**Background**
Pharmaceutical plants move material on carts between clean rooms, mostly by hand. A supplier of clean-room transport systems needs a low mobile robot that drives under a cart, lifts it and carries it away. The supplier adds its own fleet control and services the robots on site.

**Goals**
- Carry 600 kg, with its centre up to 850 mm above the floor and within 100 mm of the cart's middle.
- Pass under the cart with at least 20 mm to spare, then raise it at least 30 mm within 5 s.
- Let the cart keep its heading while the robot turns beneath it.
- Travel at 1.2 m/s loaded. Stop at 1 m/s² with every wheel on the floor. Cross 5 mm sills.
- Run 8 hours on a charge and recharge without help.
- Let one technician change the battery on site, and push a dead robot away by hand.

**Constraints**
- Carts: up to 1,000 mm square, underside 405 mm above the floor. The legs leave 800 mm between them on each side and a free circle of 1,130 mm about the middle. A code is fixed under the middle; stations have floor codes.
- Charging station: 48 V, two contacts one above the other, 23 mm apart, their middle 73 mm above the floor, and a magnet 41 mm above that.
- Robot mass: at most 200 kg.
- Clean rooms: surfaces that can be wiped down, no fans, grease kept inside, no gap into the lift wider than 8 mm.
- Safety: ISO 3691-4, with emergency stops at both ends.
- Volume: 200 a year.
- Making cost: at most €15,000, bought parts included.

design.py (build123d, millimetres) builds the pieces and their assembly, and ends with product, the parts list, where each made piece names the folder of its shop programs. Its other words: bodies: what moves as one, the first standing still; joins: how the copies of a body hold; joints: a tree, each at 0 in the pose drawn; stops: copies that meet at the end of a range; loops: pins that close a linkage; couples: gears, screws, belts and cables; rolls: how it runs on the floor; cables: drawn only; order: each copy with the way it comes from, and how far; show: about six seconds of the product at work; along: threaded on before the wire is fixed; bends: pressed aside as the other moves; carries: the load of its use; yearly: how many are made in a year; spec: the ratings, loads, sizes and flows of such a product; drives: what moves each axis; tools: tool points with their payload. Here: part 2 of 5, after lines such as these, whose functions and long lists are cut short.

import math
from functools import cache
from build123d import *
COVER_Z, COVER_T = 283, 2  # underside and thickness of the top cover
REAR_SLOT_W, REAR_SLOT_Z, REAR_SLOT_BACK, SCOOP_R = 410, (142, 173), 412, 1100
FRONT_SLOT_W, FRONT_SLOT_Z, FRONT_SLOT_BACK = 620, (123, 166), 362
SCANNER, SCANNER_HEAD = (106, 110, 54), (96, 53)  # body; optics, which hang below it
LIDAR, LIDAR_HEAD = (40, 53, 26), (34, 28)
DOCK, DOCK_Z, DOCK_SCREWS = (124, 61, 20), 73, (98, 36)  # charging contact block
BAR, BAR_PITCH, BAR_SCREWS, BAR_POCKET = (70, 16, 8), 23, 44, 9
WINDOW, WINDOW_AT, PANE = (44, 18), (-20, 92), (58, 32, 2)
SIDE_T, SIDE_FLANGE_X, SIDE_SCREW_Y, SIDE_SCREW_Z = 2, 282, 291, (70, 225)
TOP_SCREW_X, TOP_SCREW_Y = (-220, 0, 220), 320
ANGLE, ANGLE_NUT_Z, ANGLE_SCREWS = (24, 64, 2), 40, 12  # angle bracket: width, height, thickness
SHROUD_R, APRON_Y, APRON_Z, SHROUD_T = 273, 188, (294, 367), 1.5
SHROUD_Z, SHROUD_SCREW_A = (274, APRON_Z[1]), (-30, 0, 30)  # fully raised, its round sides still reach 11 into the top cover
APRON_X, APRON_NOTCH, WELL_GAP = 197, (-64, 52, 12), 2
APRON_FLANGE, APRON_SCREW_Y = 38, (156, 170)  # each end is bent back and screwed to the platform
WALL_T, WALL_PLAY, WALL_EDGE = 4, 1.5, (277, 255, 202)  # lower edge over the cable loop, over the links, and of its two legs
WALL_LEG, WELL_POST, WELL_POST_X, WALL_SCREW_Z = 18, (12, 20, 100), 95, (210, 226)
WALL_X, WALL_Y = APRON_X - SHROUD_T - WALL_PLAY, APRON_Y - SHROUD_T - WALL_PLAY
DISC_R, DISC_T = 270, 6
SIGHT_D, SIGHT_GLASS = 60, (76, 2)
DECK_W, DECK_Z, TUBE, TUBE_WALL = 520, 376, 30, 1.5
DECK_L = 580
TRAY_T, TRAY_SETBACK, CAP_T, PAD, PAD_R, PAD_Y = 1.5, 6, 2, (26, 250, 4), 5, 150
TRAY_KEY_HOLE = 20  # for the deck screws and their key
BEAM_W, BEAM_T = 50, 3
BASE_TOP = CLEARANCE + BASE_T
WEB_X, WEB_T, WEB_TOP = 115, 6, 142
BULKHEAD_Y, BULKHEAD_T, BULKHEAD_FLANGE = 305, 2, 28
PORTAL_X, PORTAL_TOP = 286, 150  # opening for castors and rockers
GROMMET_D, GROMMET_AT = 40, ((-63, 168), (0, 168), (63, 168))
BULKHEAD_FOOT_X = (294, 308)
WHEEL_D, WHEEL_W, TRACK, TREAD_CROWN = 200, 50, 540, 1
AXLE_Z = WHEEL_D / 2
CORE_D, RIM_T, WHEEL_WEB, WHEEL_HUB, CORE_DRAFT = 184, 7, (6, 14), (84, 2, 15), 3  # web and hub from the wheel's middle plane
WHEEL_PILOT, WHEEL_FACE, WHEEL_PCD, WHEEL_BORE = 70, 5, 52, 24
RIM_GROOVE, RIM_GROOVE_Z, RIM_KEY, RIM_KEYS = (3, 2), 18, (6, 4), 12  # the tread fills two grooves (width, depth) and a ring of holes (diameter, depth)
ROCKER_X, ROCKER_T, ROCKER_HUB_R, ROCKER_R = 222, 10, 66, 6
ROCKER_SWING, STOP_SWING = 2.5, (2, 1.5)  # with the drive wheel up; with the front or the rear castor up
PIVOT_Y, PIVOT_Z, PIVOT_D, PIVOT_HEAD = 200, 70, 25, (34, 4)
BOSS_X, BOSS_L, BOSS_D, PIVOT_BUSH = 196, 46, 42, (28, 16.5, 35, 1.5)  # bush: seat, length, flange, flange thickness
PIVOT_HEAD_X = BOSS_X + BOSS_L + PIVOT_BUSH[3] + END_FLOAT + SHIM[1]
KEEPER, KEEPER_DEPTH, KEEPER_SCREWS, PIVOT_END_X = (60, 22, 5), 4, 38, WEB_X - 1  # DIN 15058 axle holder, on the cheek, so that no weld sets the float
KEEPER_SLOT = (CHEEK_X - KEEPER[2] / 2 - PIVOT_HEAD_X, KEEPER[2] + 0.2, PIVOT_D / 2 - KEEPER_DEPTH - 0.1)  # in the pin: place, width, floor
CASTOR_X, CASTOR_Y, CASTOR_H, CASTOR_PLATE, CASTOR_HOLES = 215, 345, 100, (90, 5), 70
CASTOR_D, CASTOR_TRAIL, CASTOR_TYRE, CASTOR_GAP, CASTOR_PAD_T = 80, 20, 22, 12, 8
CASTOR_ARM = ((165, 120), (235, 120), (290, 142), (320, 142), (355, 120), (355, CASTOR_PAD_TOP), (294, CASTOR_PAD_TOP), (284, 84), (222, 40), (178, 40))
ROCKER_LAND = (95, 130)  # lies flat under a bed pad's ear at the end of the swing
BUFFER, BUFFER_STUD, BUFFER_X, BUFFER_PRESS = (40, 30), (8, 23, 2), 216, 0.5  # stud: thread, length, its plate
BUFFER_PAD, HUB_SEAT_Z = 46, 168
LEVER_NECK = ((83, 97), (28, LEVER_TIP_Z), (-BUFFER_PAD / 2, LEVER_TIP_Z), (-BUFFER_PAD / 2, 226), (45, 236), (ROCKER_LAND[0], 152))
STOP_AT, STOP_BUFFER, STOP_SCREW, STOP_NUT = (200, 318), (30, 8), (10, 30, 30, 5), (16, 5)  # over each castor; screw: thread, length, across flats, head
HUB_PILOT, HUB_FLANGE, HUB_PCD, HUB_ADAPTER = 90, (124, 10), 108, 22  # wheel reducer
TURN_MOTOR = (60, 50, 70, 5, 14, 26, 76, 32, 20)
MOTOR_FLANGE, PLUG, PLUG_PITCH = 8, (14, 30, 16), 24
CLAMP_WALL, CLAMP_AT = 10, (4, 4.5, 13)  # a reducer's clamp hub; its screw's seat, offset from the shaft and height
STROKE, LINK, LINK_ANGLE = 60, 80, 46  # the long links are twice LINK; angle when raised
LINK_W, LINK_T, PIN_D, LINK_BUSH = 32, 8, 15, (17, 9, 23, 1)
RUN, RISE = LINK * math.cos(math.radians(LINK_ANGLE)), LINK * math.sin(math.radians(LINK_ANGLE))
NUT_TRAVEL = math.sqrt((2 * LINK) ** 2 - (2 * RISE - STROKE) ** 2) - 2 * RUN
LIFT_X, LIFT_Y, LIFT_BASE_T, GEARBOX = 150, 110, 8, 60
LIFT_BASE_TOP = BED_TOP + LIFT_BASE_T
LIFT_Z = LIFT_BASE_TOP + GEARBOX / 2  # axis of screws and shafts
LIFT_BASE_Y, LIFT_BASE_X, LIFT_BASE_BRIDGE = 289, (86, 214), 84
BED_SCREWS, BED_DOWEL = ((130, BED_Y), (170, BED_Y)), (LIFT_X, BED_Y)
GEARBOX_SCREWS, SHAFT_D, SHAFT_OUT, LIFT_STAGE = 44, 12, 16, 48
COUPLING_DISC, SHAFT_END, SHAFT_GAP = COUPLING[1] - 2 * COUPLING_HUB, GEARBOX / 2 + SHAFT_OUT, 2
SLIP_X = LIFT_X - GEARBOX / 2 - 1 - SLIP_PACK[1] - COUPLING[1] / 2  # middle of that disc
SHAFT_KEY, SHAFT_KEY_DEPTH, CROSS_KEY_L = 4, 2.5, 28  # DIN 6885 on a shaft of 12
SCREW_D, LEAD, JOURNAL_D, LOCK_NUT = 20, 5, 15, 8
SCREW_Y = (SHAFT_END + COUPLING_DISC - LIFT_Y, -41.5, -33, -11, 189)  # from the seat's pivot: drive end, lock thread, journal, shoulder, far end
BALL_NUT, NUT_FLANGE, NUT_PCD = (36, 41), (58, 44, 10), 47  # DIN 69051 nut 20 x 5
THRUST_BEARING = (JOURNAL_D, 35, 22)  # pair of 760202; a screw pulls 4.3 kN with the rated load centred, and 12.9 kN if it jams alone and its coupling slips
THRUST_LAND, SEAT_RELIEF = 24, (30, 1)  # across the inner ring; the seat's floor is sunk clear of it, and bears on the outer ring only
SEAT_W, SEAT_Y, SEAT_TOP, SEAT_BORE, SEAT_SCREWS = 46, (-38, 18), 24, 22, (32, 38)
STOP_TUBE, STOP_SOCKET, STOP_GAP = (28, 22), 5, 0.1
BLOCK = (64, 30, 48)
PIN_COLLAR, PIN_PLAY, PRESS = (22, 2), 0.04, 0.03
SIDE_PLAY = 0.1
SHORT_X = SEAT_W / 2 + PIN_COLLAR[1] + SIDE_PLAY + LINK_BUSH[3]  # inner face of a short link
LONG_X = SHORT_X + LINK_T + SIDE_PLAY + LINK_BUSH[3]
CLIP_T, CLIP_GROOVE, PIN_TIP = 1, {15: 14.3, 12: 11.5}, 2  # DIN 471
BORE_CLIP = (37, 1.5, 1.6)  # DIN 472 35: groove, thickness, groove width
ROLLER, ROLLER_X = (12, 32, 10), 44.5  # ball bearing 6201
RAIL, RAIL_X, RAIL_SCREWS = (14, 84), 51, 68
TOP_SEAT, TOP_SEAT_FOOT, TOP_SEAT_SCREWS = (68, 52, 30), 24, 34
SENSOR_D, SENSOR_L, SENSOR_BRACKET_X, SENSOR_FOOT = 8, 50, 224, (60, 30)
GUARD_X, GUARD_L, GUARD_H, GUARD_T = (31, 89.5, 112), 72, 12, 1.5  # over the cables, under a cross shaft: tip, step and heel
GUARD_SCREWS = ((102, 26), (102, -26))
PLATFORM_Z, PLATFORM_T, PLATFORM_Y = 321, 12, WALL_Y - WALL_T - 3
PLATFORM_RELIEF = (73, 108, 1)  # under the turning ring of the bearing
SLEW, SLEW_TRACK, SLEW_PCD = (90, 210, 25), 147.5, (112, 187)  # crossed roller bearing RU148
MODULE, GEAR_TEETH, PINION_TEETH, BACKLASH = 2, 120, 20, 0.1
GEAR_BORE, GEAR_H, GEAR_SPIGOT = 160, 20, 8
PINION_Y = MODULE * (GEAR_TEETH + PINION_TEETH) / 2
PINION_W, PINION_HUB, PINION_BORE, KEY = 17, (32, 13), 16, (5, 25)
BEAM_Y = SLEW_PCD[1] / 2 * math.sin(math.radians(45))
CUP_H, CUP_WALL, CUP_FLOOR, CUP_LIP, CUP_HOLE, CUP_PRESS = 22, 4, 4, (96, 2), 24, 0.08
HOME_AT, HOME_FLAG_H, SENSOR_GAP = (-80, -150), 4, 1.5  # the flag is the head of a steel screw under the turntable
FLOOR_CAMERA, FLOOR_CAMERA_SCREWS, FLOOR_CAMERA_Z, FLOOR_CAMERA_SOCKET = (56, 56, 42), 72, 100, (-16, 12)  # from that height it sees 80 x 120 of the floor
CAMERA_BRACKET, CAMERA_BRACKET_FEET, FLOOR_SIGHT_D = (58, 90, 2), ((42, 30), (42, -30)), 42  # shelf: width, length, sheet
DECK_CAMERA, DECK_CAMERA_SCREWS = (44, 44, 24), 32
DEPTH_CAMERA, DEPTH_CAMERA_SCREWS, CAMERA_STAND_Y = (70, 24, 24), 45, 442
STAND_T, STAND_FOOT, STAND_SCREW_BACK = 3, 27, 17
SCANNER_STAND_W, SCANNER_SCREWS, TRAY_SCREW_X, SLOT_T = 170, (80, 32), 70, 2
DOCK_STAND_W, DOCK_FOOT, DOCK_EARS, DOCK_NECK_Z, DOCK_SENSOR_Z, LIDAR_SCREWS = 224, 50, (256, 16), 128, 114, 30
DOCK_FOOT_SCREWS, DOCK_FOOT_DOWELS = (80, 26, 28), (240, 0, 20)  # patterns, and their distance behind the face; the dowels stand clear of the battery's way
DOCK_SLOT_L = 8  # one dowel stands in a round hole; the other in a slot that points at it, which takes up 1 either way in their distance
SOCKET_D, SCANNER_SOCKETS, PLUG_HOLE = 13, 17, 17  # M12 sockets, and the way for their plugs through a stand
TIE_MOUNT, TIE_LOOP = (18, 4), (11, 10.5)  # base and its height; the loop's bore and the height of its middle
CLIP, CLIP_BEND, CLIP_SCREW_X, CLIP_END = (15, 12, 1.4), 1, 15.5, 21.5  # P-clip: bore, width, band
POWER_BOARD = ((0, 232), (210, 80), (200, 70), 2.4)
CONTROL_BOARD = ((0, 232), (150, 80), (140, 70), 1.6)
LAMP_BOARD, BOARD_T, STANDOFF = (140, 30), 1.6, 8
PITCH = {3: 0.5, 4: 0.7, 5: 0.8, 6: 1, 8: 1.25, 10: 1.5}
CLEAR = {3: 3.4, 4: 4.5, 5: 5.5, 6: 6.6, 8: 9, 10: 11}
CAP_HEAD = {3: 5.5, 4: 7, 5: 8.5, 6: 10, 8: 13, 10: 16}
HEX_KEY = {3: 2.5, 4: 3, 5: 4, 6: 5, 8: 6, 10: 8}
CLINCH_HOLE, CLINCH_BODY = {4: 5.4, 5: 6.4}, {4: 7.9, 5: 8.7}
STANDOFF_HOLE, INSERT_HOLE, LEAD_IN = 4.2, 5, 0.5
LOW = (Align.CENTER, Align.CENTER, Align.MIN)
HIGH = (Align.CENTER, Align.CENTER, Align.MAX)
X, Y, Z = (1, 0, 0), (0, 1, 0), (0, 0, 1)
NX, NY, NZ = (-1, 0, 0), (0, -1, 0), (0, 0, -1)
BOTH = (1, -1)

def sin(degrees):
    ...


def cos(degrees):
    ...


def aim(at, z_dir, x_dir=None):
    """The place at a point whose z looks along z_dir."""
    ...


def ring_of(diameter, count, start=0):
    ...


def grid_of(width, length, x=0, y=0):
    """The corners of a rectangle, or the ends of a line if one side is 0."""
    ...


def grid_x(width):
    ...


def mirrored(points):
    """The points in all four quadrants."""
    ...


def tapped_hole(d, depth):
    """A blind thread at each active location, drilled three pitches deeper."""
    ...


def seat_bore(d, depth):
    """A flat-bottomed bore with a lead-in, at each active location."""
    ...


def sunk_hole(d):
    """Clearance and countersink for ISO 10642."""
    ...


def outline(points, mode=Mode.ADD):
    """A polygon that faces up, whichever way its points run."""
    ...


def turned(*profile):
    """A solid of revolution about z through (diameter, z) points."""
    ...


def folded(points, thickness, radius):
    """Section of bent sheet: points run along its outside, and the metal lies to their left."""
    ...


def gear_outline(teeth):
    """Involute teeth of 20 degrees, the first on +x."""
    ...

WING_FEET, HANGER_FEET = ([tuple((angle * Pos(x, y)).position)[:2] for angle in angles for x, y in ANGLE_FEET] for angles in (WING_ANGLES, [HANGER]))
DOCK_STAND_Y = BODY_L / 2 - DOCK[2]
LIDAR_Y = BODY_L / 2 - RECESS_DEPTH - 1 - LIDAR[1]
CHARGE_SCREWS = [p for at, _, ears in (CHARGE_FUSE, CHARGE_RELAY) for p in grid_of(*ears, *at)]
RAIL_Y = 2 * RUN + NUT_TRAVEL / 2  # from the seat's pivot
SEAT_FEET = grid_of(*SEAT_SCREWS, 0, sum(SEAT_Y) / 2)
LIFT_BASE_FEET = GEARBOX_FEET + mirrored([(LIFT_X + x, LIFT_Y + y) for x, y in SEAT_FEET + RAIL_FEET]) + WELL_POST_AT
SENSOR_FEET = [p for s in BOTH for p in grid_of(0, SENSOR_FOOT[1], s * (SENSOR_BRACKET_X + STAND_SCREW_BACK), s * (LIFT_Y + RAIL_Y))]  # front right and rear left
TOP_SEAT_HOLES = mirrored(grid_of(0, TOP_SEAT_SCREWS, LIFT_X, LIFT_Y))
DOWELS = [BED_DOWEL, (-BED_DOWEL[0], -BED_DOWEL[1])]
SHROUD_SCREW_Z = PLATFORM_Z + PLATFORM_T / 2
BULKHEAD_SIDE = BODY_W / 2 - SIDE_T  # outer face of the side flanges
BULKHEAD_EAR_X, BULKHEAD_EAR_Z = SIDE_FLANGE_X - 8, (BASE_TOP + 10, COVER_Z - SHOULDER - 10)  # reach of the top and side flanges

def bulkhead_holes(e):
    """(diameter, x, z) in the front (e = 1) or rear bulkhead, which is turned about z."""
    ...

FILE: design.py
def bulkhead(e):
    """Portal across the chassis: it carries the electrics on its outer face and the covers on its flanges."""
    t, side, ear, (low, high) = BULKHEAD_T, BULKHEAD_SIDE, BULKHEAD_EAR_X, BULKHEAD_EAR_Z
    wall, top, foot = side - 2 * t, COVER_Z - 2 * t, BASE_TOP + 2 * t
    half = [(WEB_X + WEB_T, WEB_TOP), (WEB_X + 20, PORTAL_TOP), (PORTAL_X - 20, PORTAL_TOP), (PORTAL_X, PORTAL_TOP - 20), (PORTAL_X, foot), (wall - 4, foot),
            (wall - 4, low), (wall, low), (wall, high), (wall - 4, high), (wall - 4, high + 8), (ear + 28, top - 4), (ear, top - 4), (ear, top)]
    with BuildPart() as part:
        with BuildSketch(Plane.XZ):
            outline(half + [(-x, z) for x, z in half[::-1]])
            for d, x, z in bulkhead_holes(e):
                with Locations((x, z)):
                    Circle(d / 2, mode=Mode.SUBTRACT)
        extrude(amount=-t)
        with BuildSketch(Plane.YZ):
            add(folded([(BULKHEAD_FLANGE, COVER_Z), (0, COVER_Z), (0, top - 1)], t, t))
        extrude(amount=ear, both=True)
        with BuildSketch(Plane.XY.offset(low)):
            add(folded([(side, t - BULKHEAD_FLANGE), (side, t), (wall - 1, t)], t, t))
            add(folded([(1 - wall, t), (-side, t), (-side, t - BULKHEAD_FLANGE)], t, t))
        extrude(amount=high - low)
        with BuildSketch(Plane.YZ.offset(PORTAL_X), Plane.YZ.offset(4 - wall)):
            add(folded([(t - BULKHEAD_FLANGE, BASE_TOP), (t, BASE_TOP), (t, foot + 1)], t, t))
        extrude(amount=wall - 4 - PORTAL_X)
        with Locations(*[(x, TOP_SCREW_Y - BULKHEAD_Y, COVER_Z) for x in TOP_SCREW_X], *[aim((s * side, SIDE_SCREW_Y - BULKHEAD_Y, z), (s, 0, 0)) for s in BOTH for z in SIDE_SCREW_Z]):
            Hole(CLINCH_HOLE[4] / 2, t)
        with Locations(*[(s * x, SIDE_SCREW_Y - BULKHEAD_Y, BASE_TOP + t) for s in BOTH for x in BULKHEAD_FOOT_X]):
            Hole(CLEAR[4] / 2, t)
    return part.part


def make_front_bulkhead():
    return bulkhead(1)


def make_rear_bulkhead():
    return bulkhead(-1)


def stand(width, top, feet, holes, t=STAND_T):
    """Angle bracket: its face lies on y = 0 and looks along +y, its foot on z = 0 behind it."""
    with BuildPart() as part:
        with BuildSketch(Plane.YZ):
            add(folded([(-STAND_FOOT, 0), (0, 0), (0, top)], t, t))
        extrude(amount=width / 2, both=True)
        with Locations(*[(x, -STAND_SCREW_BACK, t) for x in grid_x(feet[0])]):
            Hole(feet[1] / 2, t)
        for d, points in holes:
            with Locations(*[aim((x, 0, z), Y) for x, z in points]):
                Hole(d / 2, t)
    return part.part


SCANNER_Z = FRONT_SLOT_Z[1] + 1  # underside of its body
LIDAR_Z = REAR_SLOT_Z[1] + 1


def make_scanner_stand():
    middle = SCANNER_Z + SCANNER[2] / 2 - BASE_TOP
    holes = [(CLEAR[5], grid_of(*SCANNER_SCREWS, 0, middle)), (CLINCH_HOLE[4], grid_of(2 * TRAY_SCREW_X, 0, 0, sum(FRONT_SLOT_Z) / 2 - BASE_TOP)), (PLUG_HOLE + SCANNER_SOCKETS, [(0, middle)]), (70, [(0, 65)])]
    return stand(SCANNER_STAND_W, middle + SCANNER[2] / 2, (2 * TRAY_SCREW_X, CLEAR[5]), holes)


def make_camera_stand():
    z = WINDOW_AT[1] - BASE_TOP
    return stand(DEPTH_CAMERA[0], z + 14, (DEPTH_CAMERA_SCREWS, CLEAR[5]), [(CLEAR[3], grid_of(DEPTH_CAMERA_SCREWS, 0, 0, z)), (PLUG_HOLE, [(0, z)])])


def make_sensor_bracket():
    z = LIFT_Z - LIFT_BASE_TOP
    return stand(SENSOR_FOOT[0], z + 11, (SENSOR_FOOT[1], CLEAR[4]), [(SENSOR_D, grid_of(round(NUT_TRAVEL), 0, 0, z))])


def make_angle_bracket():
    width, height, t = ANGLE
    return stand(width, height, (ANGLE_SCREWS, CLEAR[4]), [(CLINCH_HOLE[5], [(0, ANGLE_NUT_Z)])], t)


DOCK_FOOT_HOLES, (DOCK_SLOT_AT, DOCK_HOLE_AT) = (grid_of(width, length, 0, -back) for width, length, back in (DOCK_FOOT_SCREWS, DOCK_FOOT_DOWELS))


def make_dock_stand():
    """Carries the contact block on its face, and the lidar on a tab that is cranked back behind the slot. Its foot is screwed and dowelled to the base plate."""
    t, back = STAND_T, LIDAR_Y - DOCK_STAND_Y
    neck, lidar, dock = DOCK_NECK_Z - BASE_TOP, LIDAR_Z + LIDAR[2] / 2 - BASE_TOP, DOCK_Z - BASE_TOP
    with BuildPart() as part:
        with BuildSketch(Plane.YZ):
            add(folded([(-DOCK_FOOT, 0), (0, 0), (0, neck), (back, neck), (back, lidar + LIDAR[2] / 2 + t)], t, t))
        extrude(amount=DOCK_STAND_W / 2, both=True)
        with BuildSketch():
            with Locations((0, -DOCK_FOOT_DOWELS[2])):
                RectangleRounded(*DOCK_EARS, 3)
        extrude(amount=t)
        with BuildSketch():
            with Locations(*DOCK_FOOT_HOLES):
                Circle(CLEAR[5] / 2)
            with Locations(DOCK_HOLE_AT):
                Circle(6 / 2)
            with Locations(DOCK_SLOT_AT):
                SlotOverall(DOCK_SLOT_L, 6)
        extrude(amount=t, mode=Mode.SUBTRACT)
        with Locations(*[(x, 0, neck - 16) for x in grid_x(DOCK[0] + LIDAR[0] + 4)]):
            Box(DOCK[0], 200, 200, align=LOW, mode=Mode.SUBTRACT)
        with BuildSketch(Plane.XZ):
            with Locations((0, dock)):
                RectangleRounded(BAR[0], BAR_PITCH + 20, 5)
            with Locations(*grid_of(*DOCK_SCREWS, 0, dock)):
                Circle(CLINCH_HOLE[5] / 2)
            with Locations(*[(-x, z - BASE_TOP) for x, z in CHARGE_SCREWS]):
                Circle(4 / 2)
            with Locations((0, DOCK_SENSOR_Z - BASE_TOP)):
                Circle(SENSOR_D / 2)
        extrude(amount=t, mode=Mode.SUBTRACT)
        with Locations(*[aim((x, back, lidar), Y) for x in grid_x(LIDAR_SCREWS)]):
            Hole(CLEAR[3] / 2, t)
        with Locations(aim((0, back, lidar), Y)):
            Hole(PLUG_HOLE / 2, t)
    return part.part


def make_camera_bracket():
    """A Z section that holds the floor camera between the wheel motors, at its reading distance."""
    (width, length, t), height = CAMERA_BRACKET, FLOOR_CAMERA_Z - BASE_TOP
    with BuildPart() as bracket:
        with BuildSketch(Plane.XZ):
            add(folded([(CAMERA_BRACKET_FEET[0][0] + 6, t), (width / 2, t), (width / 2, height), (-width / 2, height)], t, t))
        extrude(amount=length / 2, both=True)
        with Locations((0, 0, height)):
            Hole(FLOOR_SIGHT_D / 2, t)
            with GridLocations(0, FLOOR_CAMERA_SCREWS, 1, 2):
                Hole(CLINCH_HOLE[4] / 2, t)
        with Locations(*[(x, y, t) for x, y in CAMERA_BRACKET_FEET]):
            Hole(CLEAR[4] / 2, t)
    return bracket.part


# ================================================================ running gear
def swung_to(z, reach, swing):
    """The height that something at reach from its pin must have, to rise to z in a swing of so many degrees."""
    return PIVOT_Z + (z - PIVOT_Z - reach * sin(swing)) / cos(swing)


def swing_arm(*wheel_end):
    """Outline of a rocker or lever. Its arm lies on the castor's pad, and is welded to it along both sides."""
    land = [(y, swung_to(WEB_TOP, PIVOT_Y - y, ROCKER_SWING)) for y in ROCKER_LAND]
    with BuildSketch() as flat:
        outline([*land, *CASTOR_ARM, *wheel_end])
        fillet(flat.vertices().filter_by(lambda v: 0 < v.X < CASTOR_Y), ROCKER_R)
        with Locations((PIVOT_Y, PIVOT_Z)):
            Circle(BOSS_D / 2 + 0.15, mode=Mode.SUBTRACT)
    return flat.sketch


def make_rocker_plate():
    """Carries the wheel reducer, and over it the pad on which the lever's buffer stands."""
    foot = ROCKER_HUB_R / 3
    with BuildPart() as plate:
        with BuildSketch() as flat:
            add(swing_arm((0, AXLE_Z - ROCKER_HUB_R), (0, AXLE_Z + foot)))
            with Locations((0, AXLE_Z)):
                Circle(ROCKER_HUB_R)
            fillet(flat.vertices().sort_by_distance((ROCKER_HUB_R, AXLE_Z + foot, 0))[0], ROCKER_R)
            with Locations((0, HUB_SEAT_Z)):
                Trapezoid(BUFFER_PAD + 2 * foot, foot, 45, align=(Align.CENTER, Align.MAX))
            with Locations((0, AXLE_Z)):
                Circle(HUB_PILOT / 2, mode=Mode.SUBTRACT)
                with Locations(*ring_of(HUB_PCD, 6)):
                    Circle(CLEAR[8] / 2, mode=Mode.SUBTRACT)
        extrude(amount=ROCKER_T)
    return plate.part


def make_lever_plate():
    """Its neck rises between the rocker's hub and a bed pad's ear, and its tip stands over the axle."""
    with BuildPart() as plate:
        with BuildSketch():
            add(swing_arm(*LEVER_NECK))
        extrude(amount=ROCKER_T)
    return plate.part


def make_rocker_pad():
    with BuildPart() as pad:
        with BuildSketch():
            RectangleRounded(CASTOR_PLATE[0], CASTOR_PLATE[0], 3)
            with GridLocations(CASTOR_HOLES, CASTOR_HOLES, 2, 2):
                Circle(8 / 2, mode=Mode.SUBTRACT)
        extrude(amount=CASTOR_PAD_T)
    return pad.part


def make_buffer_pad():
    """The buffer is screwed into one, under the lever's tip, and stands on another."""
    with BuildPart() as pad:
        with BuildSketch():
            RectangleRounded(BUFFER_PAD, BUFFER_PAD, 3)
            Circle(BUFFER_STUD[0] / 2, mode=Mode.SUBTRACT)
        extrude(amount=CASTOR_PAD_T)
    return pad.part


def make_rocker_boss():
    with BuildPart() as boss:
        Cylinder(BOSS_D / 2, BOSS_L, align=LOW)
        chamfer(boss.edges().filter_by(GeomType.CIRCLE), 0.5)
        Hole(PIVOT_BUSH[0] / 2)
        chamfer(boss.edges().filter_by(GeomType.CIRCLE).group_by(SortBy.RADIUS)[0], PIVOT_BUSH[3])  # clears the bend under the flange of an ISO 3547 bush
    return boss.part


def make_rocker_pin():
    """Its head's underside lies on z = 0; the keeper enters the slot on +y."""
    length = PIVOT_HEAD_X - PIVOT_END_X
    with BuildPart() as pin:
        Cylinder(PIVOT_HEAD[0] / 2, PIVOT_HEAD[1], align=LOW)
        Cylinder((PIVOT_D - PIN_PLAY) / 2, length, align=HIGH)
        ends = pin.edges().filter_by(GeomType.CIRCLE).sort_by(Axis.Z)
        chamfer([ends[0], ends[-1]], 1)
        with Locations((0, KEEPER_SLOT[2], KEEPER_SLOT[0])):
            Box(PIVOT_D, PIVOT_D, KEEPER_SLOT[1], align=(Align.CENTER, Align.MIN, Align.CENTER), mode=Mode.SUBTRACT)
    return pin.part


def make_keeper():
    with BuildPart() as keeper:
        with BuildSketch():
            RectangleRounded(*KEEPER[:2], 3)
            with GridLocations(KEEPER_SCREWS, 0, 2, 1):
                Circle(CLEAR[6] / 2, mode=Mode.SUBTRACT)
        extrude(amount=KEEPER[2])
    return keeper.part


def core_casting(stock=0):
    """The wheel core, z outward. With stock on the faces that are turned, the rim also has draft from the web's middle."""
    half, slope, rim = WHEEL_W / 2 + stock, sin(CORE_DRAFT) / cos(CORE_DRAFT), CORE_D / 2 - RIM_T
    (web0, web1), hub, (hub0, hub1) = WHEEL_WEB, WHEEL_HUB[0] / 2, WHEEL_HUB[1:]
    with BuildPart() as casting:
        with BuildSketch(Plane.XZ) as section:
            outline([(0, hub0 - stock), (hub - stock, hub0 - stock), (hub + web0 - hub0, web0), (rim, web0), (rim + slope * (half + web0), -half), (CORE_D / 2 + stock, -half),
                     (CORE_D / 2 + 1.5 * stock, (web0 + web1) / 2), (CORE_D / 2 + stock, half), (rim + slope * (half - web1), half), (rim, web1), (hub + hub1 - web1, web1),
                     (hub - stock, hub1 + stock), (0, hub1 + stock)])
            fillet(section.vertices().filter_by(lambda v: abs(v.X - rim) < 0.01), 3)
        revolve(axis=Axis.Z)
    return casting.part


RIM_KEY_AT = [Rot(0, 0, 360 * k / RIM_KEYS) * aim((CORE_D / 2, 0, sum(WHEEL_WEB) / 2), X) for k in range(RIM_KEYS)]


def rim_keys():
    """What the tread fills of the rim: grooves against side scrub, and holes over the web against torque. Each reaches 1 out of the rim."""
    (width, depth), (d, deep) = RIM_GROOVE, RIM_KEY
    grooves = [sleeve(CORE_D - 2 * depth, CORE_D + 2, z - width / 2, z + width / 2) for z in grid_x(2 * RIM_GROOVE_Z)]
    return grooves + [place * turned((0, 1), (d, 1), (d, -deep), (0, -deep - 0.3 * d)) for place in RIM_KEY_AT]


def make_wheel_core():
    with BuildPart() as core:
        add(core_casting())
        Hole(WHEEL_BORE / 2)
        with Locations((0, 0, WHEEL_FACE)):
            Cylinder(WHEEL_PILOT / 2, WHEEL_W, align=HIGH, mode=Mode.SUBTRACT)  # on the reducer's output flange
        chamfer(core.edges().filter_by(GeomType.CIRCLE).filter_by(lambda e: abs(e.radius - WHEEL_PILOT / 2) < 0.01).sort_by(Axis.Z)[0], 0.5)
        with Locations(*ring_of(WHEEL_PCD, 6)):
            Hole(CLEAR[8] / 2)
        add(rim_keys(), mode=Mode.SUBTRACT)
    return core.part


def make_tread():
    half, edge = WHEEL_W / 2, WHEEL_D / 2 - TREAD_CROWN
    with BuildPart() as tread:
        with BuildSketch(Plane.XZ) as section:
            with BuildLine():
                Polyline((edge, half), (CORE_D / 2, half), (CORE_D / 2, -half), (edge, -half))
                ThreePointArc((edge, -half), (WHEEL_D / 2, 0), (edge, half))
            make_face()
            fillet(vertices().group_by(Axis.X)[-1], 5)
        revolve(axis=Axis.Z)
        add(rim_keys())
    return tread.part


# ================================================================ lift
def make_lift_base():
    (inner, outer), reach = LIFT_BASE_X, LIFT_Y + RAIL_Y
    with BuildPart() as base:
        with BuildSketch() as flat:
            with Locations(*grid_of(inner + outer, 0)):
                Rectangle(outer - inner, 2 * LIFT_BASE_Y)
            Rectangle(2 * inner, LIFT_BASE_BRIDGE)
            with Locations((outer, reach), (-outer, -reach)):
                Rectangle(2 * (SENSOR_BRACKET_X + STAND_FOOT - outer), SENSOR_FOOT[0])  # for the limit sensors
            with Locations(*grid_of(2 * outer, 0)):
                Rectangle(2 * (outer - LIFT_X) - GEARBOX, 150, mode=Mode.SUBTRACT)  # clears the wheel drives
            fillet(flat.vertices(), 6)
            with Locations(*mirrored([(LIFT_X, reach - 22)])):
                RectangleRounded(66, 108, 12, mode=Mode.SUBTRACT)
            with Locations(*mirrored(BED_SCREWS)):
                Circle(CLEAR[6] / 2, mode=Mode.SUBTRACT)
            with Locations(*DOWELS):
                Circle(6 / 2, mode=Mode.SUBTRACT)
            with Locations(*SENSOR_FEET, *mirrored(GUARD_SCREWS)):
                Circle(4 / 2, mode=Mode.SUBTRACT)
        extrude(amount=LIFT_BASE_T)
        with Locations(*[aim((x, y, 0), NZ) for x, y in LIFT_BASE_FEET]):
            sunk_hole(6)
    return base.part


def make_cable_guard():
    """Holds a loom down on the lift base, clear of the cross shaft."""
    (tip, step, heel), t = GUARD_X, GUARD_T
    with BuildPart() as guard:
        with BuildSketch(Plane.XZ):
            add(folded([(heel, t), (step, t), (step, GUARD_H), (tip, GUARD_H)], t, t))
        extrude(amount=GUARD_L / 2, both=True)
        with Locations(*[(x, y, t) for x, y in GUARD_SCREWS]):
            Hole(CLEAR[4] / 2, t)
    return guard.part


def make_bottom_seat():
    """Pivot of the short links, and housing of the screw's thrust bearings. The origin is where their axes cross."""
    (near, far), foot = SEAT_Y, GEARBOX / 2
    with BuildPart() as seat:
        with Locations((0, near, -foot)):
            Box(SEAT_W, far - near, foot + SEAT_TOP, align=(Align.CENTER, Align.MIN, Align.MIN))
        with Locations(aim((0, near, 0), NY)):
            Hole(SEAT_BORE / 2)
            seat_bore(THRUST_BEARING[1], SCREW_Y[3] - near)
            Hole(SEAT_RELIEF[0] / 2, SCREW_Y[3] - near + SEAT_RELIEF[1])
        with Locations(aim((0, SCREW_Y[2], 0), NY)):
            Cylinder(BORE_CLIP[0] / 2, BORE_CLIP[2], align=LOW, mode=Mode.SUBTRACT)
        with Locations(aim((0, far, 0), Y)):
            seat_bore(STOP_TUBE[0] + 0.1, STOP_SOCKET)
        with Locations(*[aim((s * SEAT_W / 2, 0, 0), (s, 0, 0)) for s in BOTH]):
            seat_bore(PIN_D, SEAT_W / 2)
        with Locations(*[aim((x, y, -foot), NZ) for x, y in SEAT_FEET]):
            tapped_hole(6, 10)
    return seat.part


STOP_TUBE_L = 2 * RUN + BLOCK[1] / 2 - BALL_NUT[1] - STOP_GAP - SEAT_Y[1] + STOP_SOCKET


def make_stop_tube():
    """Guards the screw, and is the nut's hard stop at full lift."""
    with BuildPart() as tube:
        Cylinder(STOP_TUBE[0] / 2, STOP_TUBE_L, align=LOW)
        Hole(STOP_TUBE[1] / 2)
    return tube.part


def make_nut_block():
    width, length, _ = BLOCK
    with BuildPart() as block:
        Box(*BLOCK)
        with Locations(aim((0, length / 2, 0), Y)):
            seat_bore(BALL_NUT[0], length)
            with Locations(*ring_of(NUT_PCD, 4, 45)):
                tapped_hole(6, 12)
        with Locations(*[aim((s * width / 2, 0, 0), (s, 0, 0)) for s in BOTH]):
            seat_bore(PIN_D, width / 2)
    return block.part


TOP_SEAT_Z = PLATFORM_Z - LIFT_Z - 2 * RISE  # its face, above its pin
TOP_SEAT_DROP = 2 * RISE - STROKE - SEAT_TOP - STOP_GAP  # its foot is the hard stop with the deck down


def make_top_seat():
    width, length, height = TOP_SEAT
    with BuildPart() as seat:
        with Locations((0, 0, TOP_SEAT_Z)):
            Box(width, length, height, align=HIGH)
            Box(width, TOP_SEAT_FOOT, TOP_SEAT_Z + TOP_SEAT_DROP, align=HIGH)
            with GridLocations(0, TOP_SEAT_SCREWS, 1, 2):
                tapped_hole(8, 16)
        with Locations(*[aim((s * width / 2, 0, 0), (s, 0, 0)) for s in BOTH]):
            seat_bore(PIN_D, width / 2)
    return seat.part


def link(holes):
    with BuildPart() as part:
        with BuildSketch():
            SlotCenterToCenter((holes - 1) * LINK, LINK_W)
            with GridLocations(LINK, 0, holes, 1):
                Circle(LINK_BUSH[0] / 2, mode=Mode.SUBTRACT)
        extrude(amount=LINK_T)
        chamfer(part.faces().sort_by(Axis.Z)[0].inner_wires().edges(), LINK_BUSH[3])  # clears the bend under the flange of an ISO 3547 bush
    return part.part


def make_long_link():
    return link(3)


def make_short_link():
    return link(2)


SHORT_CLIP_X = SHORT_X + LINK_T + SIDE_PLAY
LONG_CLIP_X = LONG_X + LINK_T + SIDE_PLAY
ROLLER_CLIP_X = ROLLER_X + ROLLER[2] + 0.05
JOURNAL = PIN_D - PIN_PLAY
# pins, from the middle of their linkage outward: steps (diameter, end), start, and circlip grooves (shaft, place)
SEAT_PIN = (((PIN_D + PRESS, SEAT_W / 2), (PIN_COLLAR[0], SEAT_W / 2 + PIN_COLLAR[1]), (JOURNAL, SHORT_CLIP_X + CLIP_T + PIN_TIP)), SEAT_BORE / 2 + 0.5, ((PIN_D, SHORT_CLIP_X),))
TRUNNION = (((PIN_D + PRESS, BLOCK[0] / 2), (PIN_COLLAR[0], BLOCK[0] / 2 + PIN_COLLAR[1]), (JOURNAL, ROLLER_X), (ROLLER[0], ROLLER_CLIP_X + CLIP_T + PIN_TIP)), BALL_NUT[0] / 2 + 0.5, ((ROLLER[0], ROLLER_CLIP_X),))
PIN_END = LONG_CLIP_X + CLIP_T + PIN_TIP
END_GROOVES = ((PIN_D, LONG_CLIP_X), (PIN_D, -LONG_CLIP_X - CLIP_T - 0.1))
MID_PIN = (((JOURNAL, -SEAT_W / 2 - PIN_COLLAR[1]), (SCREW_D, SEAT_W / 2 + PIN_COLLAR[1]), (JOURNAL, PIN_END)), -PIN_END, END_GROOVES)
TOP_PIN = (((JOURNAL, PIN_END),), -PIN_END, END_GROOVES)
CROSS_SHAFT_L = SLIP_X - COUPLING_DISC / 2 - SHAFT_END - SHAFT_GAP
CROSS_SHAFT = (((SHAFT_D, CROSS_SHAFT_L / 2),), -CROSS_SHAFT_L / 2, ())


def pin(steps, start, grooves):
    with BuildPart() as part:
        for (d, end), begin in zip(steps, [start, *[end for _, end in steps]]):
            with Locations((0, 0, begin)):
                Cylinder(d / 2, end - begin, align=LOW)
        ends = part.edges().filter_by(GeomType.CIRCLE).sort_by(Axis.Z)
        chamfer([ends[0], ends[-1]], 0.5)
        for d, z in grooves:
            with BuildSketch(Plane.XY.offset(z)):
                Circle(d)
                Circle(CLIP_GROOVE[d] / 2, mode=Mode.SUBTRACT)
            extrude(amount=CLIP_T + 0.1, mode=Mode.SUBTRACT)
    return part.part


def make_seat_pin():
    return pin(*SEAT_PIN)


def make_trunnion():
    return pin(*TRUNNION)


def make_mid_pin():
    return pin(*MID_PIN)


def make_top_pin():
    return pin(*TOP_PIN)


def shaft_key(length):
    """Lies along z, sunk into the -y side of a shaft of the lift."""
    with BuildPart() as key:
        with BuildSketch(Plane.XZ.offset(SHAFT_D / 2 - SHAFT_KEY_DEPTH)):
            SlotOverall(length, SHAFT_KEY, rotation=90)
        extrude(amount=SHAFT_KEY)
    return key.part


def make_cross_shaft():
    with BuildPart() as shaft:
        add(pin(*CROSS_SHAFT))
        add(shaft_key(CROSS_KEY_L), mode=Mode.SUBTRACT)
    return shaft.part


def make_rail():
    with BuildPart() as rail:
        Box(RAIL[0], RAIL[1], RAIL[0], align=LOW)
        with GridLocations(0, RAIL_SCREWS, 1, 2):
            Hole(6 / 2)
    return rail.part


def platform_blank():
    """With shroud and turntable it shuts in the gears. The well walls pass between its flats and the aprons."""
    with BuildSketch() as plan:
        Circle(SHROUD_R - SHROUD_T)
        Rectangle(2 * SHROUD_R, 2 * PLATFORM_Y, mode=Mode.INTERSECT)
        with Locations(*mirrored([(APRON_X - SHROUD_T + APRON_FLANGE, APRON_Y)])):
            RectangleRounded(2 * APRON_FLANGE, 2 * APRON_FLANGE + 6, 2, mode=Mode.SUBTRACT)  # seats of the aprons' ends
        with Locations(*TOP_SEAT_HOLES, *ring_of(SLEW_PCD[0], 6)):
            Circle(CLEAR[8] / 2, mode=Mode.SUBTRACT)
        with Locations((0, PINION_Y)):
            Circle(TURN_MOTOR[1] / 2, mode=Mode.SUBTRACT)
            with PolarLocations(TURN_MOTOR[2] / 2, 4, 45):
                Circle(CLEAR[5] / 2, mode=Mode.SUBTRACT)
        with Locations(HOME_AT):
            Circle(SENSOR_D / 2, mode=Mode.SUBTRACT)
        Circle(SLEW[0] / 2, mode=Mode.SUBTRACT)
    return plan.sketch


def shroud_screws(inset=0):
    """Places round the platform's edge at z = 0, looking outward: eight on the aprons' ends, six on the sides."""
    aprons = [aim((s * (APRON_X - inset), end * y, 0), (s, 0, 0)) for end in BOTH for s in BOTH for y in APRON_SCREW_Y]
    return aprons + [Rot(0, 0, side + a) * aim((SHROUD_R - inset, 0, 0), X) for side in (0, 180) for a in SHROUD_SCREW_A]


def make_platform():
    inner, outer, depth = PLATFORM_RELIEF
    with BuildPart() as platform:
        with BuildSketch():
            add(platform_blank())
        extrude(amount=PLATFORM_T)
        with BuildSketch(Plane.XY.offset(PLATFORM_T)):
            Circle(outer)
            Circle(inner, mode=Mode.SUBTRACT)
        extrude(amount=-depth, mode=Mode.SUBTRACT)
        with Locations(*[Pos(0, 0, PLATFORM_T / 2) * place for place in shroud_screws(SHROUD_T)]):
            tapped_hole(4, 9)
        with Locations(*[aim((x, y, 0), NZ) for x, y in HANGER_FEET]):
            tapped_hole(4, 7)
    return platform.part


def make_camera_cup():
    """Centres the slewing bearing on the platform, and carries the deck camera, whose plug passes its floor."""
    (lip, lip_t), bore, slip = CUP_LIP, SLEW[0] - 2 * CUP_WALL, SLEW[0] - PIN_PLAY
    with BuildPart() as cup:
        add(turned((CUP_HOLE, -lip_t), (lip, -lip_t), (lip, 0), (SLEW[0] + CUP_PRESS, 0), (SLEW[0] + CUP_PRESS, PLATFORM_T - 2), (slip, PLATFORM_T - 1), (slip, CUP_H - 1), (slip - 2, CUP_H),
                   (bore, CUP_H), (bore, CUP_FLOOR - lip_t), (CUP_HOLE, CUP_FLOOR - lip_t)))
        with GridLocations(DECK_CAMERA_SCREWS, 0, 2, 1):
            Hole(CLEAR[3] / 2)
    return cup.part


def make_ring_gear():
    with BuildPart() as gear:
        with BuildSketch():
            add(gear_outline(GEAR_TEETH))
            Circle(GEAR_BORE / 2, mode=Mode.SUBTRACT)
            with Locations(*ring_of(SLEW_PCD[1], 6)):
                Circle(8 / 2, mode=Mode.SUBTRACT)
            with Locations(*DECK_SCREWS):
                Circle(10 / 2, mode=Mode.SUBTRACT)
        extrude(amount=GEAR_H)
        with Locations(aim((0, 0, 0), NZ)):
            seat_bore(SLEW[1], GEAR_SPIGOT)  # over the bearing's outer ring
    return gear.part


KEYWAY, KEYWAY_W = PINION_BORE / 2 + 2.3, KEY[0] + 0.05  # DIN 6885, D10


def make_pinion():
    with BuildPart() as pinion:
        extrude(gear_outline(PINION_TEETH), amount=PINION_W, dir=Z)
        Cylinder(PINION_HUB[0] / 2, PINION_HUB[1], align=HIGH)
        Hole(PINION_BORE / 2)
        Box(KEYWAY, KEYWAY_W, 4 * PINION_W, align=(Align.MIN, Align.CENTER, Align.CENTER), mode=Mode.SUBTRACT)
        with Locations(aim((PINION_HUB[0] / 2, 0, -PINION_HUB[1] / 2), X)):
            Hole(4 / 2, PINION_HUB[0] / 2 - PINION_BORE / 2)
    return pinion.part


SHROUD_ANGLE = 2 * math.degrees(math.asin((APRON_Y - SHROUD_T - 0.5) / SHROUD_R))


def apron(notches):
    (low, high), tip = APRON_Z, APRON_Y - APRON_FLANGE
    with BuildPart() as part:
        with BuildSketch(Plane.XY.offset(low)):
            add(folded([(APRON_X, tip), (APRON_X, APRON_Y), (-APRON_X, APRON_Y), (-APRON_X, tip)], SHROUD_T, SHROUD_T))
        extrude(amount=high - low)
        with Locations(*[Pos(0, 0, SHROUD_SCREW_Z) * place for place in shroud_screws()[:4]]):
            Hole(CLEAR[4] / 2, SHROUD_T)
        for x, width, height in notches:
            with BuildSketch(Plane.XZ.offset(-APRON_Y)):
                with Locations((x, low)):
                    RectangleRounded(width, 2 * height, 2)
            extrude(amount=SHROUD_T, mode=Mode.SUBTRACT)
    return part.part


def make_front_apron():
    return apron([APRON_NOTCH])


def make_rear_apron():
    return apron([])


def make_shroud_side():
    low, high = SHROUD_Z
    with BuildPart() as side:
        with BuildSketch(Plane.XZ.rotated((0, 0, -SHROUD_ANGLE / 2))):
            with Locations((SHROUD_R, low)):
                Rectangle(SHROUD_T, high - low, align=(Align.MAX, Align.MIN))
        revolve(axis=Axis.Z, revolution_arc=SHROUD_ANGLE)
        with Locations(*[Pos(0, 0, SHROUD_SCREW_Z) * place for place in shroud_screws()[8:11]]):
            Hole(CLEAR[4] / 2, 2 * SHROUD_T)
    return side.part

WALL_SCREWS = [(x, z) for x in grid_x(2 * WELL_POST_X) for z in WALL_SCREW_Z]  # below the lowered apron


def make_well_wall():
    """Its top is level with that of the lowered apron."""
    (middle, ends, foot), leg = WALL_EDGE, WELL_POST_X + WELL_POST[0] / 2
    half = [(leg - WALL_LEG, middle), (leg - WALL_LEG, foot), (leg, foot), (leg, ends), (WALL_X, ends), (WALL_X, APRON_Z[1] - STROKE)]
    with BuildPart() as wall:
        with BuildSketch() as flat:
            outline(half + [(-x, z) for x, z in half[::-1]])
            fillet(flat.vertices(), 2)
            with Locations(*WALL_SCREWS):
                Circle(CLEAR[4] / 2, mode=Mode.SUBTRACT)
        extrude(amount=WALL_T)
    return wall.part


def make_well_post():
    with BuildPart() as post:
        Box(*WELL_POST, align=LOW)
        with Locations(aim((0, 0, 0), NZ)):
            tapped_hole(6, 10)
        with Locations(*[aim((0, WELL_POST[1] / 2, z - LIFT_BASE_TOP), Y) for z in WALL_SCREW_Z]):
            tapped_hole(4, 10)
    return post.part


# ================================================================ deck
DECK_SCREWS = ring_of(SLEW_PCD[1], 4, 45)
DECK_TOP = DECK_Z + 2 * TUBE


def make_turntable():
    with BuildPart() as disc:
        with BuildSketch():
            Circle(DISC_R)
            Circle(SIGHT_D / 2, mode=Mode.SUBTRACT)
            with Locations(*DECK_SCREWS):
                Circle(CLEAR[10] / 2, mode=Mode.SUBTRACT)
            with Locations(HOME_AT):
                Circle(6 / 2, mode=Mode.SUBTRACT)  # for the home flag
        extrude(amount=DISC_T)
    return disc.part


def deck_tube(length, mitred):
    """Square tube along x; mitres leave it longest on +y."""
    with BuildPart() as tube:
        with BuildSketch(Plane.YZ):
            RectangleRounded(TUBE, TUBE, 2 * TUBE_WALL)
            RectangleRounded(TUBE - 2 * TUBE_WALL, TUBE - 2 * TUBE_WALL, TUBE_WALL, mode=Mode.SUBTRACT)
        extrude(amount=length / 2, both=True)
        if mitred:
            for s in BOTH:
                split(bisect_by=Plane((s * (length - TUBE) / 2, 0, 0), z_dir=(-s, 1, 0)))
    return tube.part


def make_end_tube():
    return deck_tube(DECK_W, True)


def make_side_tube():
    return deck_tube(DECK_L, True)


def make_deck_rail():
    return deck_tube(DECK_L - 2 * CAP_T, False)


def make_rail_cap():
    with BuildPart() as cap:
        with BuildSketch():
            RectangleRounded(TUBE, TUBE, 2 * TUBE_WALL)
        extrude(amount=CAP_T)
    return cap.part


def make_deck_beam():
    height = 2 * TUBE - TRAY_T
    with BuildPart() as beam:
        with BuildSketch(Plane.YZ):
            add(folded([(-BEAM_W / 2, height), (-BEAM_W / 2, 0), (BEAM_W / 2, 0), (BEAM_W / 2, height)], BEAM_T, BEAM_T))
        extrude(amount=DECK_W / 2 - TUBE, both=True)
        with GridLocations(2 * BEAM_Y, 0, 2, 1):
            Hole(CLEAR[10] / 2)
    return beam.part


def make_deck_tray():
    end = DECK_L / 2 - TRAY_SETBACK
    with BuildPart() as tray:
        with BuildSketch(Plane.YZ):
            add(folded([(end, -TUBE), (end, 0), (-end, 0), (-end, -TUBE)], TRAY_T, TRAY_T))
        extrude(amount=DECK_W / 2 - TUBE, both=True)
        Hole(SIGHT_D / 2)
        with Locations(*DECK_SCREWS):
            Hole(TRAY_KEY_HOLE / 2)
    return tray.part


def make_sight_glass():
    """The deck camera reads the cart's code through it."""
    with BuildPart() as glass:
        Cylinder(SIGHT_GLASS[0] / 2, SIGHT_GLASS[1], align=HIGH)
    return glass.part


def make_deck_pad():
    with BuildPart() as pad:
        with BuildSketch():
            RectangleRounded(*PAD[:2], PAD_R)
        extrude(amount=PAD[2])
    return pad.part


# ================================================================ boards
def board(spec):
    _, size, pattern, thickness = spec
    with BuildPart() as part:
        with BuildSketch():
            RectangleRounded(*size, 3)
            with Locations(*grid_of(*pattern)):
                Circle(1.6, mode=Mode.SUBTRACT)
        extrude(amount=thickness)
    return part.part


def make_power_board():
    return board(POWER_BOARD)


def make_control_board():
    return board(CONTROL_BOARD)


# ================================================================ bought: fasteners and bearings
@cache
def make_screw(name):
    """A socket screw by its name: ISO4762 cap head, ISO7380 button head, ISO10642 countersunk or ISO4026 set screw."""
    kind, size = name.split(" M")
    d, length = (int(n) for n in size.split("x"))
    tip = [(d, 0.6 * PITCH[d] - length), (d - 1.2 * PITCH[d], -length), (0, -length)]
    head, top, key = {
        "ISO4762": ([(CAP_HEAD[d] - 0.2 * d, d), (CAP_HEAD[d], 0.9 * d), (CAP_HEAD[d], 0), (d, 0)], d, HEX_KEY[d]),
        "ISO7380": ([(0.9 * d, 0.55 * d), (1.6 * d, 0.3 * d), (1.9 * d, 0.08 * d), (1.9 * d, 0), (d, 0)], 0.55 * d, 0.62 * d),
        "ISO10642": ([(2.24 * d, 0), (d, -0.62 * d)], 0, 0.62 * d),
        "ISO4026": ([(d, 0)], 0, d / 2),
    }[kind]
    with BuildPart() as screw:
        add(turned((0, top), *head, *tip))
        with BuildSketch(Plane.XY.offset(top)):
            RegularPolygon(key / 2, 6, major_radius=False)
        extrude(amount=-0.4 * d, mode=Mode.SUBTRACT)
    return screw.part


def make_tapping_screw():
    with BuildPart() as screw:
        add(turned((0, 2.4), (3.6, 2.4), (5.5, 1.3), (5.5, 0), (2.9, 0), (2.9, -7.2), (0.6, -9.5), (0, -9.5)))
        with Locations((0, 0, 2.4), Pos(0, 0, 2.4) * Rot(0, 0, 90)):
            Box(3, 0.7, 2.4, mode=Mode.SUBTRACT)
    return screw.part


def sleeve(bore, d, z0, z1):
    return turned((bore, z0), (d, z0), (d, z1), (bore, z1))


def make_clinch_nut(d=4):
    return turned((d, -0.9), (CLINCH_HOLE[d], -0.9), (CLINCH_HOLE[d], 0), (CLINCH_BODY[d], 0), (CLINCH_BODY[d], 2), (d, 2))


def hex_screw(d, length, flats, head):
    with BuildPart() as screw:
        with BuildSketch():
            RegularPolygon(flats / 2, 6, major_radius=False)
        extrude(amount=head)
        add(turned((0, 0), (d, 0), (d, 0.6 - length), (d - 1.2, -length), (0, -length)))
    return screw.part


def hex_nut(d, flats, height):
    with BuildPart() as nut:
        with BuildSketch():
            RegularPolygon(flats / 2, 6, major_radius=False)
            Circle(d / 2, mode=Mode.SUBTRACT)
        extrude(amount=height)
    return nut.part


def make_home_flag():
    return hex_screw(6, 8, 10, HOME_FLAG_H)


def buffer(d, height, plate):
    """Rubber that is bonded on a plate, whose back lies on z = 0."""
    return turned((0, plate), (d, plate), (d, plate + height - 1), (d - 2, plate + height), (0, plate + height))


def make_stop_buffer():
    return buffer(*STOP_BUFFER, STOP_SCREW[3])


def make_lever_buffer():
    return buffer(BUFFER[0], BUFFER[1] - BUFFER_STUD[2], BUFFER_STUD[2])


def make_buffer_stud():
    d, length, t = BUFFER_STUD
    return turned((0, t), (BUFFER[0], t), (BUFFER[0], 0), (d, 0), (d, 0.6 - length), (d - 1.2, -length), (0, -length))


def make_cable_clip():
    """On z = 0, round a loom that runs along y; its screw is at +x."""
    bore, width, t = CLIP
    r, bend = (bore + t) / 2, CLIP_BEND + t / 2
    axis, upper = r + t / 2, 1.5 * t + 0.2
    fall = math.degrees(math.asin((axis - upper - bend) / (r + bend)))
    root = (r + bend) * cos(fall)
    with BuildPart() as clip:
        with BuildLine(Plane.XZ) as path:
            Line((CLIP_END, t / 2), (0, t / 2))
            CenterArc((0, axis), r, -90, -270 - fall)
            CenterArc((root, upper + bend), bend, 180 - fall, 90 + fall)
            Line((root, upper), (CLIP_END, upper))
        with BuildSketch(Plane((CLIP_END, 0, t / 2), x_dir=Y, z_dir=NX)):
            Rectangle(width, t)
        sweep(path=path.line)
        with Locations((CLIP_SCREW_X, 0)):
            Hole(5.3 / 2)
        fillet(clip.edges().filter_by(Axis.Z).group_by(Axis.X)[-1], 0.4 * width)
    return clip.part


def make_tie_mount():
    """Adhesive base on z = 0, with its tie drawn shut round a loom that runs along y."""
    (side, t), (bore, height) = TIE_MOUNT, TIE_LOOP
    with BuildPart() as mount:
        Box(side, side, t, align=LOW)
        with BuildSketch(Plane.XZ):
            with Locations((0, height)):
                Circle(bore / 2 + 1.4)
                Circle(bore / 2, mode=Mode.SUBTRACT)
        extrude(amount=1.8, both=True)
    return mount.part


def make_standoff():
    return sleeve(3, STANDOFF_HOLE, 0, STANDOFF + BULKHEAD_T)


def make_insert():
    return sleeve(4, INSERT_HOLE, -6, 0)  # at the size of its hole, without the knurl that melts into the boss


def make_dowel():
    return pin(((6, 14),), 0, ())


def make_key():
    with BuildPart() as key:
        with BuildSketch(Plane.YZ):
            SlotOverall(KEY[1], KEY[0], rotation=90)
        extrude(amount=KEY[0])
    return key.part


def flanged_bush(bore, seat, length, flange, t):
    return turned((bore, t - length), (seat - 0.4, t - length), (seat, t - length + 0.6), (seat, 0), (flange, 0), (flange, t), (bore, t))


def make_pivot_bush():
    return flanged_bush(PIVOT_D, *PIVOT_BUSH)


def make_link_bush():
    return flanged_bush(PIN_D, *LINK_BUSH)


def circlip(groove, back, lug, t, way):
    """Sprung into its groove; way is 1 on a shaft and -1 in a bore."""
    r = groove / 2
    with BuildPart() as clip:
        with BuildSketch():
            Circle(max(r, r + way * back))
            Circle(min(r, r + way * back), mode=Mode.SUBTRACT)
            with Locations(*[((r + way * (lug / 2 + 0.05)) * s * sin(24), -(r + way * (lug / 2 + 0.05)) * cos(24)) for s in BOTH]):
                Circle(lug / 2)
                Circle(lug / 4.5, mode=Mode.SUBTRACT)
            Rectangle(0.4 * r, 2 * r, align=(Align.CENTER, Align.MAX), mode=Mode.SUBTRACT)
        extrude(amount=t)
    return clip.part


def make_pin_clip():
    return circlip(CLIP_GROOVE[PIN_D], 2.2, 3.6, CLIP_T, 1)


def make_roller_clip():
    return circlip(CLIP_GROOVE[ROLLER[0]], 1.8, 3.1, CLIP_T, 1)


def make_bore_clip():
    return circlip(BORE_CLIP[0], 3.4, 5.4, BORE_CLIP[1], -1)


def bearing_ring(bore, d, width, outer, land=None):
    """One ring of a ball bearing; the outer one takes in balls and seals."""
    land = land or bore + 0.3 * (d - bore)
    if outer:
        return turned((land + 0.2, 0.3), (d - 6, 0.3), (d - 6, 0), (d - 0.6, 0), (d, 0.3), (d, width - 0.3), (d - 0.6, width), (d - 6, width), (d - 6, width - 0.3), (land + 0.2, width - 0.3))
    return sleeve(bore, land, 0, width)


def make_slew_ring(outer):
    bore, d, width = SLEW
    track, half, v = SLEW_TRACK, width / 2, 7
    with BuildPart() as part:
        if outer:
            add(turned((track + 0.5, 0), (d - 2, 0), (d, 1), (d, width - 1), (d - 2, width), (track + 0.5, width), (track + 0.5, half + v), (track + 0.5 + 2 * v, half), (track + 0.5, half - v)))
            with Locations(aim((0, 0, 0), NZ)), PolarLocations(SLEW_PCD[1] / 2, 12):
                CounterBoreHole(CLEAR[8] / 2, 7, 8.6)
        else:  # the crossed rollers are drawn as one ridge on the inner ring
            add(turned((bore + 2, 0), (track - 0.5, 0), (track - 0.5, half - v), (track, half - v), (track + 2 * v, half), (track, half + v), (track - 0.5, half + v), (track - 0.5, width), (bore + 2, width), (bore, width - 1), (bore, 1)))
            with PolarLocations(SLEW_PCD[0] / 2, 12):
                Hole(8 / 2)
    return part.part


def make_grommet():
    t = BULKHEAD_T
    bore, flange, lip = GROMMET_D - 6, GROMMET_D + 5, 2
    return turned((bore, -lip), (flange, -lip), (flange, 0), (GROMMET_D, 0), (GROMMET_D, t), (flange, t), (flange, t + lip), (bore, t + lip))


# ================================================================ bought: motors and gearing
# Inside these units the teeth, balls, windings and seals are drawn as plain bodies
def motor_case(frame, z0, z1, corner):
    with BuildPart() as case:
        with BuildSketch(Plane.XY.offset(z0)) as section:
            Rectangle(frame - 2, frame - 2)
            chamfer(section.vertices(), corner * frame)
        extrude(amount=z1 - z0)
    return case.part


def make_motor_stator(spec):
    """The flange's face lies on z = 0 and the shaft points along +z."""
    frame, pilot, pcd, screw, shaft, _, length, _, _ = spec
    with BuildPart() as stator:
        Box(frame, frame, MOTOR_FLANGE, align=HIGH)
        fillet(stator.edges().filter_by(Axis.Z), 5)
        add(motor_case(frame, -length, -MOTOR_FLANGE, 0.33))
        Cylinder(pilot / 2, 3, align=LOW)
        Hole(shaft / 2 + 0.05)
        with Locations((0, 0, -MOTOR_FLANGE - 6)):
            Cylinder(0.28 * frame + 0.5, length - MOTOR_FLANGE - 14, align=HIGH, mode=Mode.SUBTRACT)
        with Locations(*ring_of(pcd, 4, 45)):
            Hole(CLEAR[screw] / 2)
    return stator.part


def make_motor_rotor(spec):
    frame, _, _, _, shaft, out, length, brake, _ = spec
    front, back, tail = -MOTOR_FLANGE - 6.1, 8.1 - length, -length - brake - 6
    return turned((0, out), (shaft - 1, out), (shaft, out - 0.5), (shaft, front), (0.56 * frame, front), (0.56 * frame, back), (shaft, back), (shaft, tail), (0, tail))


def make_motor_brake(spec):
    frame, _, _, _, shaft, _, length, brake, _ = spec
    with BuildPart() as part:
        add(motor_case(frame, -length - brake, -length, 0.33))
        Hole(shaft / 2 + 0.5, length + 2 * brake)
    return part.part


def make_motor_encoder(spec):
    """Encoder cap with two angled plugs that look along +y: power with brake, and feedback."""
    frame, _, _, _, shaft, _, length, brake, cap = spec
    top, (high, long, wide) = -length - brake, PLUG
    with BuildPart() as part:
        add(motor_case(frame, top - cap, top, 0.33))
        with Locations((0, 0, top)):
            Hole(shaft / 2 + 0.5, 8)
        with Locations(*[(x, 0, top - cap) for x in grid_x(PLUG_PITCH)]):
            Box(wide, long, high, align=HIGH)
        chamfer(part.edges().group_by(Axis.Z)[0], 2)
    return part.part


def clamp_screw(spec):
    """The seat of the screw that draws a reducer's hub shut on the motor's shaft."""
    seat, offset, height = CLAMP_AT
    return aim((seat, spec[4] / 2 + offset, height), X)


def motor_seat(spec):
    """In a reducer whose input face lies on z = 0, with the motor below: pilot, threads, room for the clamp hub and a way to its screw."""
    _, pilot, pcd, screw, shaft, out, *_ = spec
    with Locations(aim((0, 0, 0), NZ)):
        Hole(pilot / 2, 3.5)
        Hole(shaft / 2 + CLAMP_WALL + 1, out + 4.1)
        with Locations(*ring_of(pcd, 4, 45)):
            Hole(screw / 2, 14)
    with Locations(clamp_screw(spec)):
        Cylinder(4, pcd, align=LOW, mode=Mode.SUBTRACT)


def make_reducer_input(spec, reach, tip):
    """Slit clamp hub for the motor's shaft, and the first gear as a plain (diameter, z) outline from reach on."""
    shaft, out = spec[4:6]
    d = shaft + 2 * CLAMP_WALL
    with BuildPart() as hub:
        add(turned((shaft, 6), (d, 6), (d, out + 4), (12, out + 4), *[(across, reach + z) for across, z in tip], (0, out + 1), (shaft, out + 1)))
        Box(1, d, out + 1, align=(Align.CENTER, Align.MIN, Align.MIN), mode=Mode.SUBTRACT)
        with Locations(clamp_screw(spec)):
            Cylinder(3.75, d, align=LOW, mode=Mode.SUBTRACT)
            Hole(CLEAR[4] / 2, CLAMP_AT[0])
            Hole(4 / 2, d)
    return hub.part


SUN_TIP, SUN_ROOM = ((12, 0), (12, 12), (0, 12)), (12.6, 12.3)
BEVEL_TIP = ((12, -18.9), (12.6, -18.9), (26, -14), (15, -8.5), (0, -8.5))
HUB_NOSE = TRACK / 2 + WHEEL_FACE - ROCKER_X + HUB_FLANGE[1] + HUB_ADAPTER  # input face to output face
HUB_X = TRACK / 2 + WHEEL_FACE - HUB_NOSE
HUB_SUN = 48
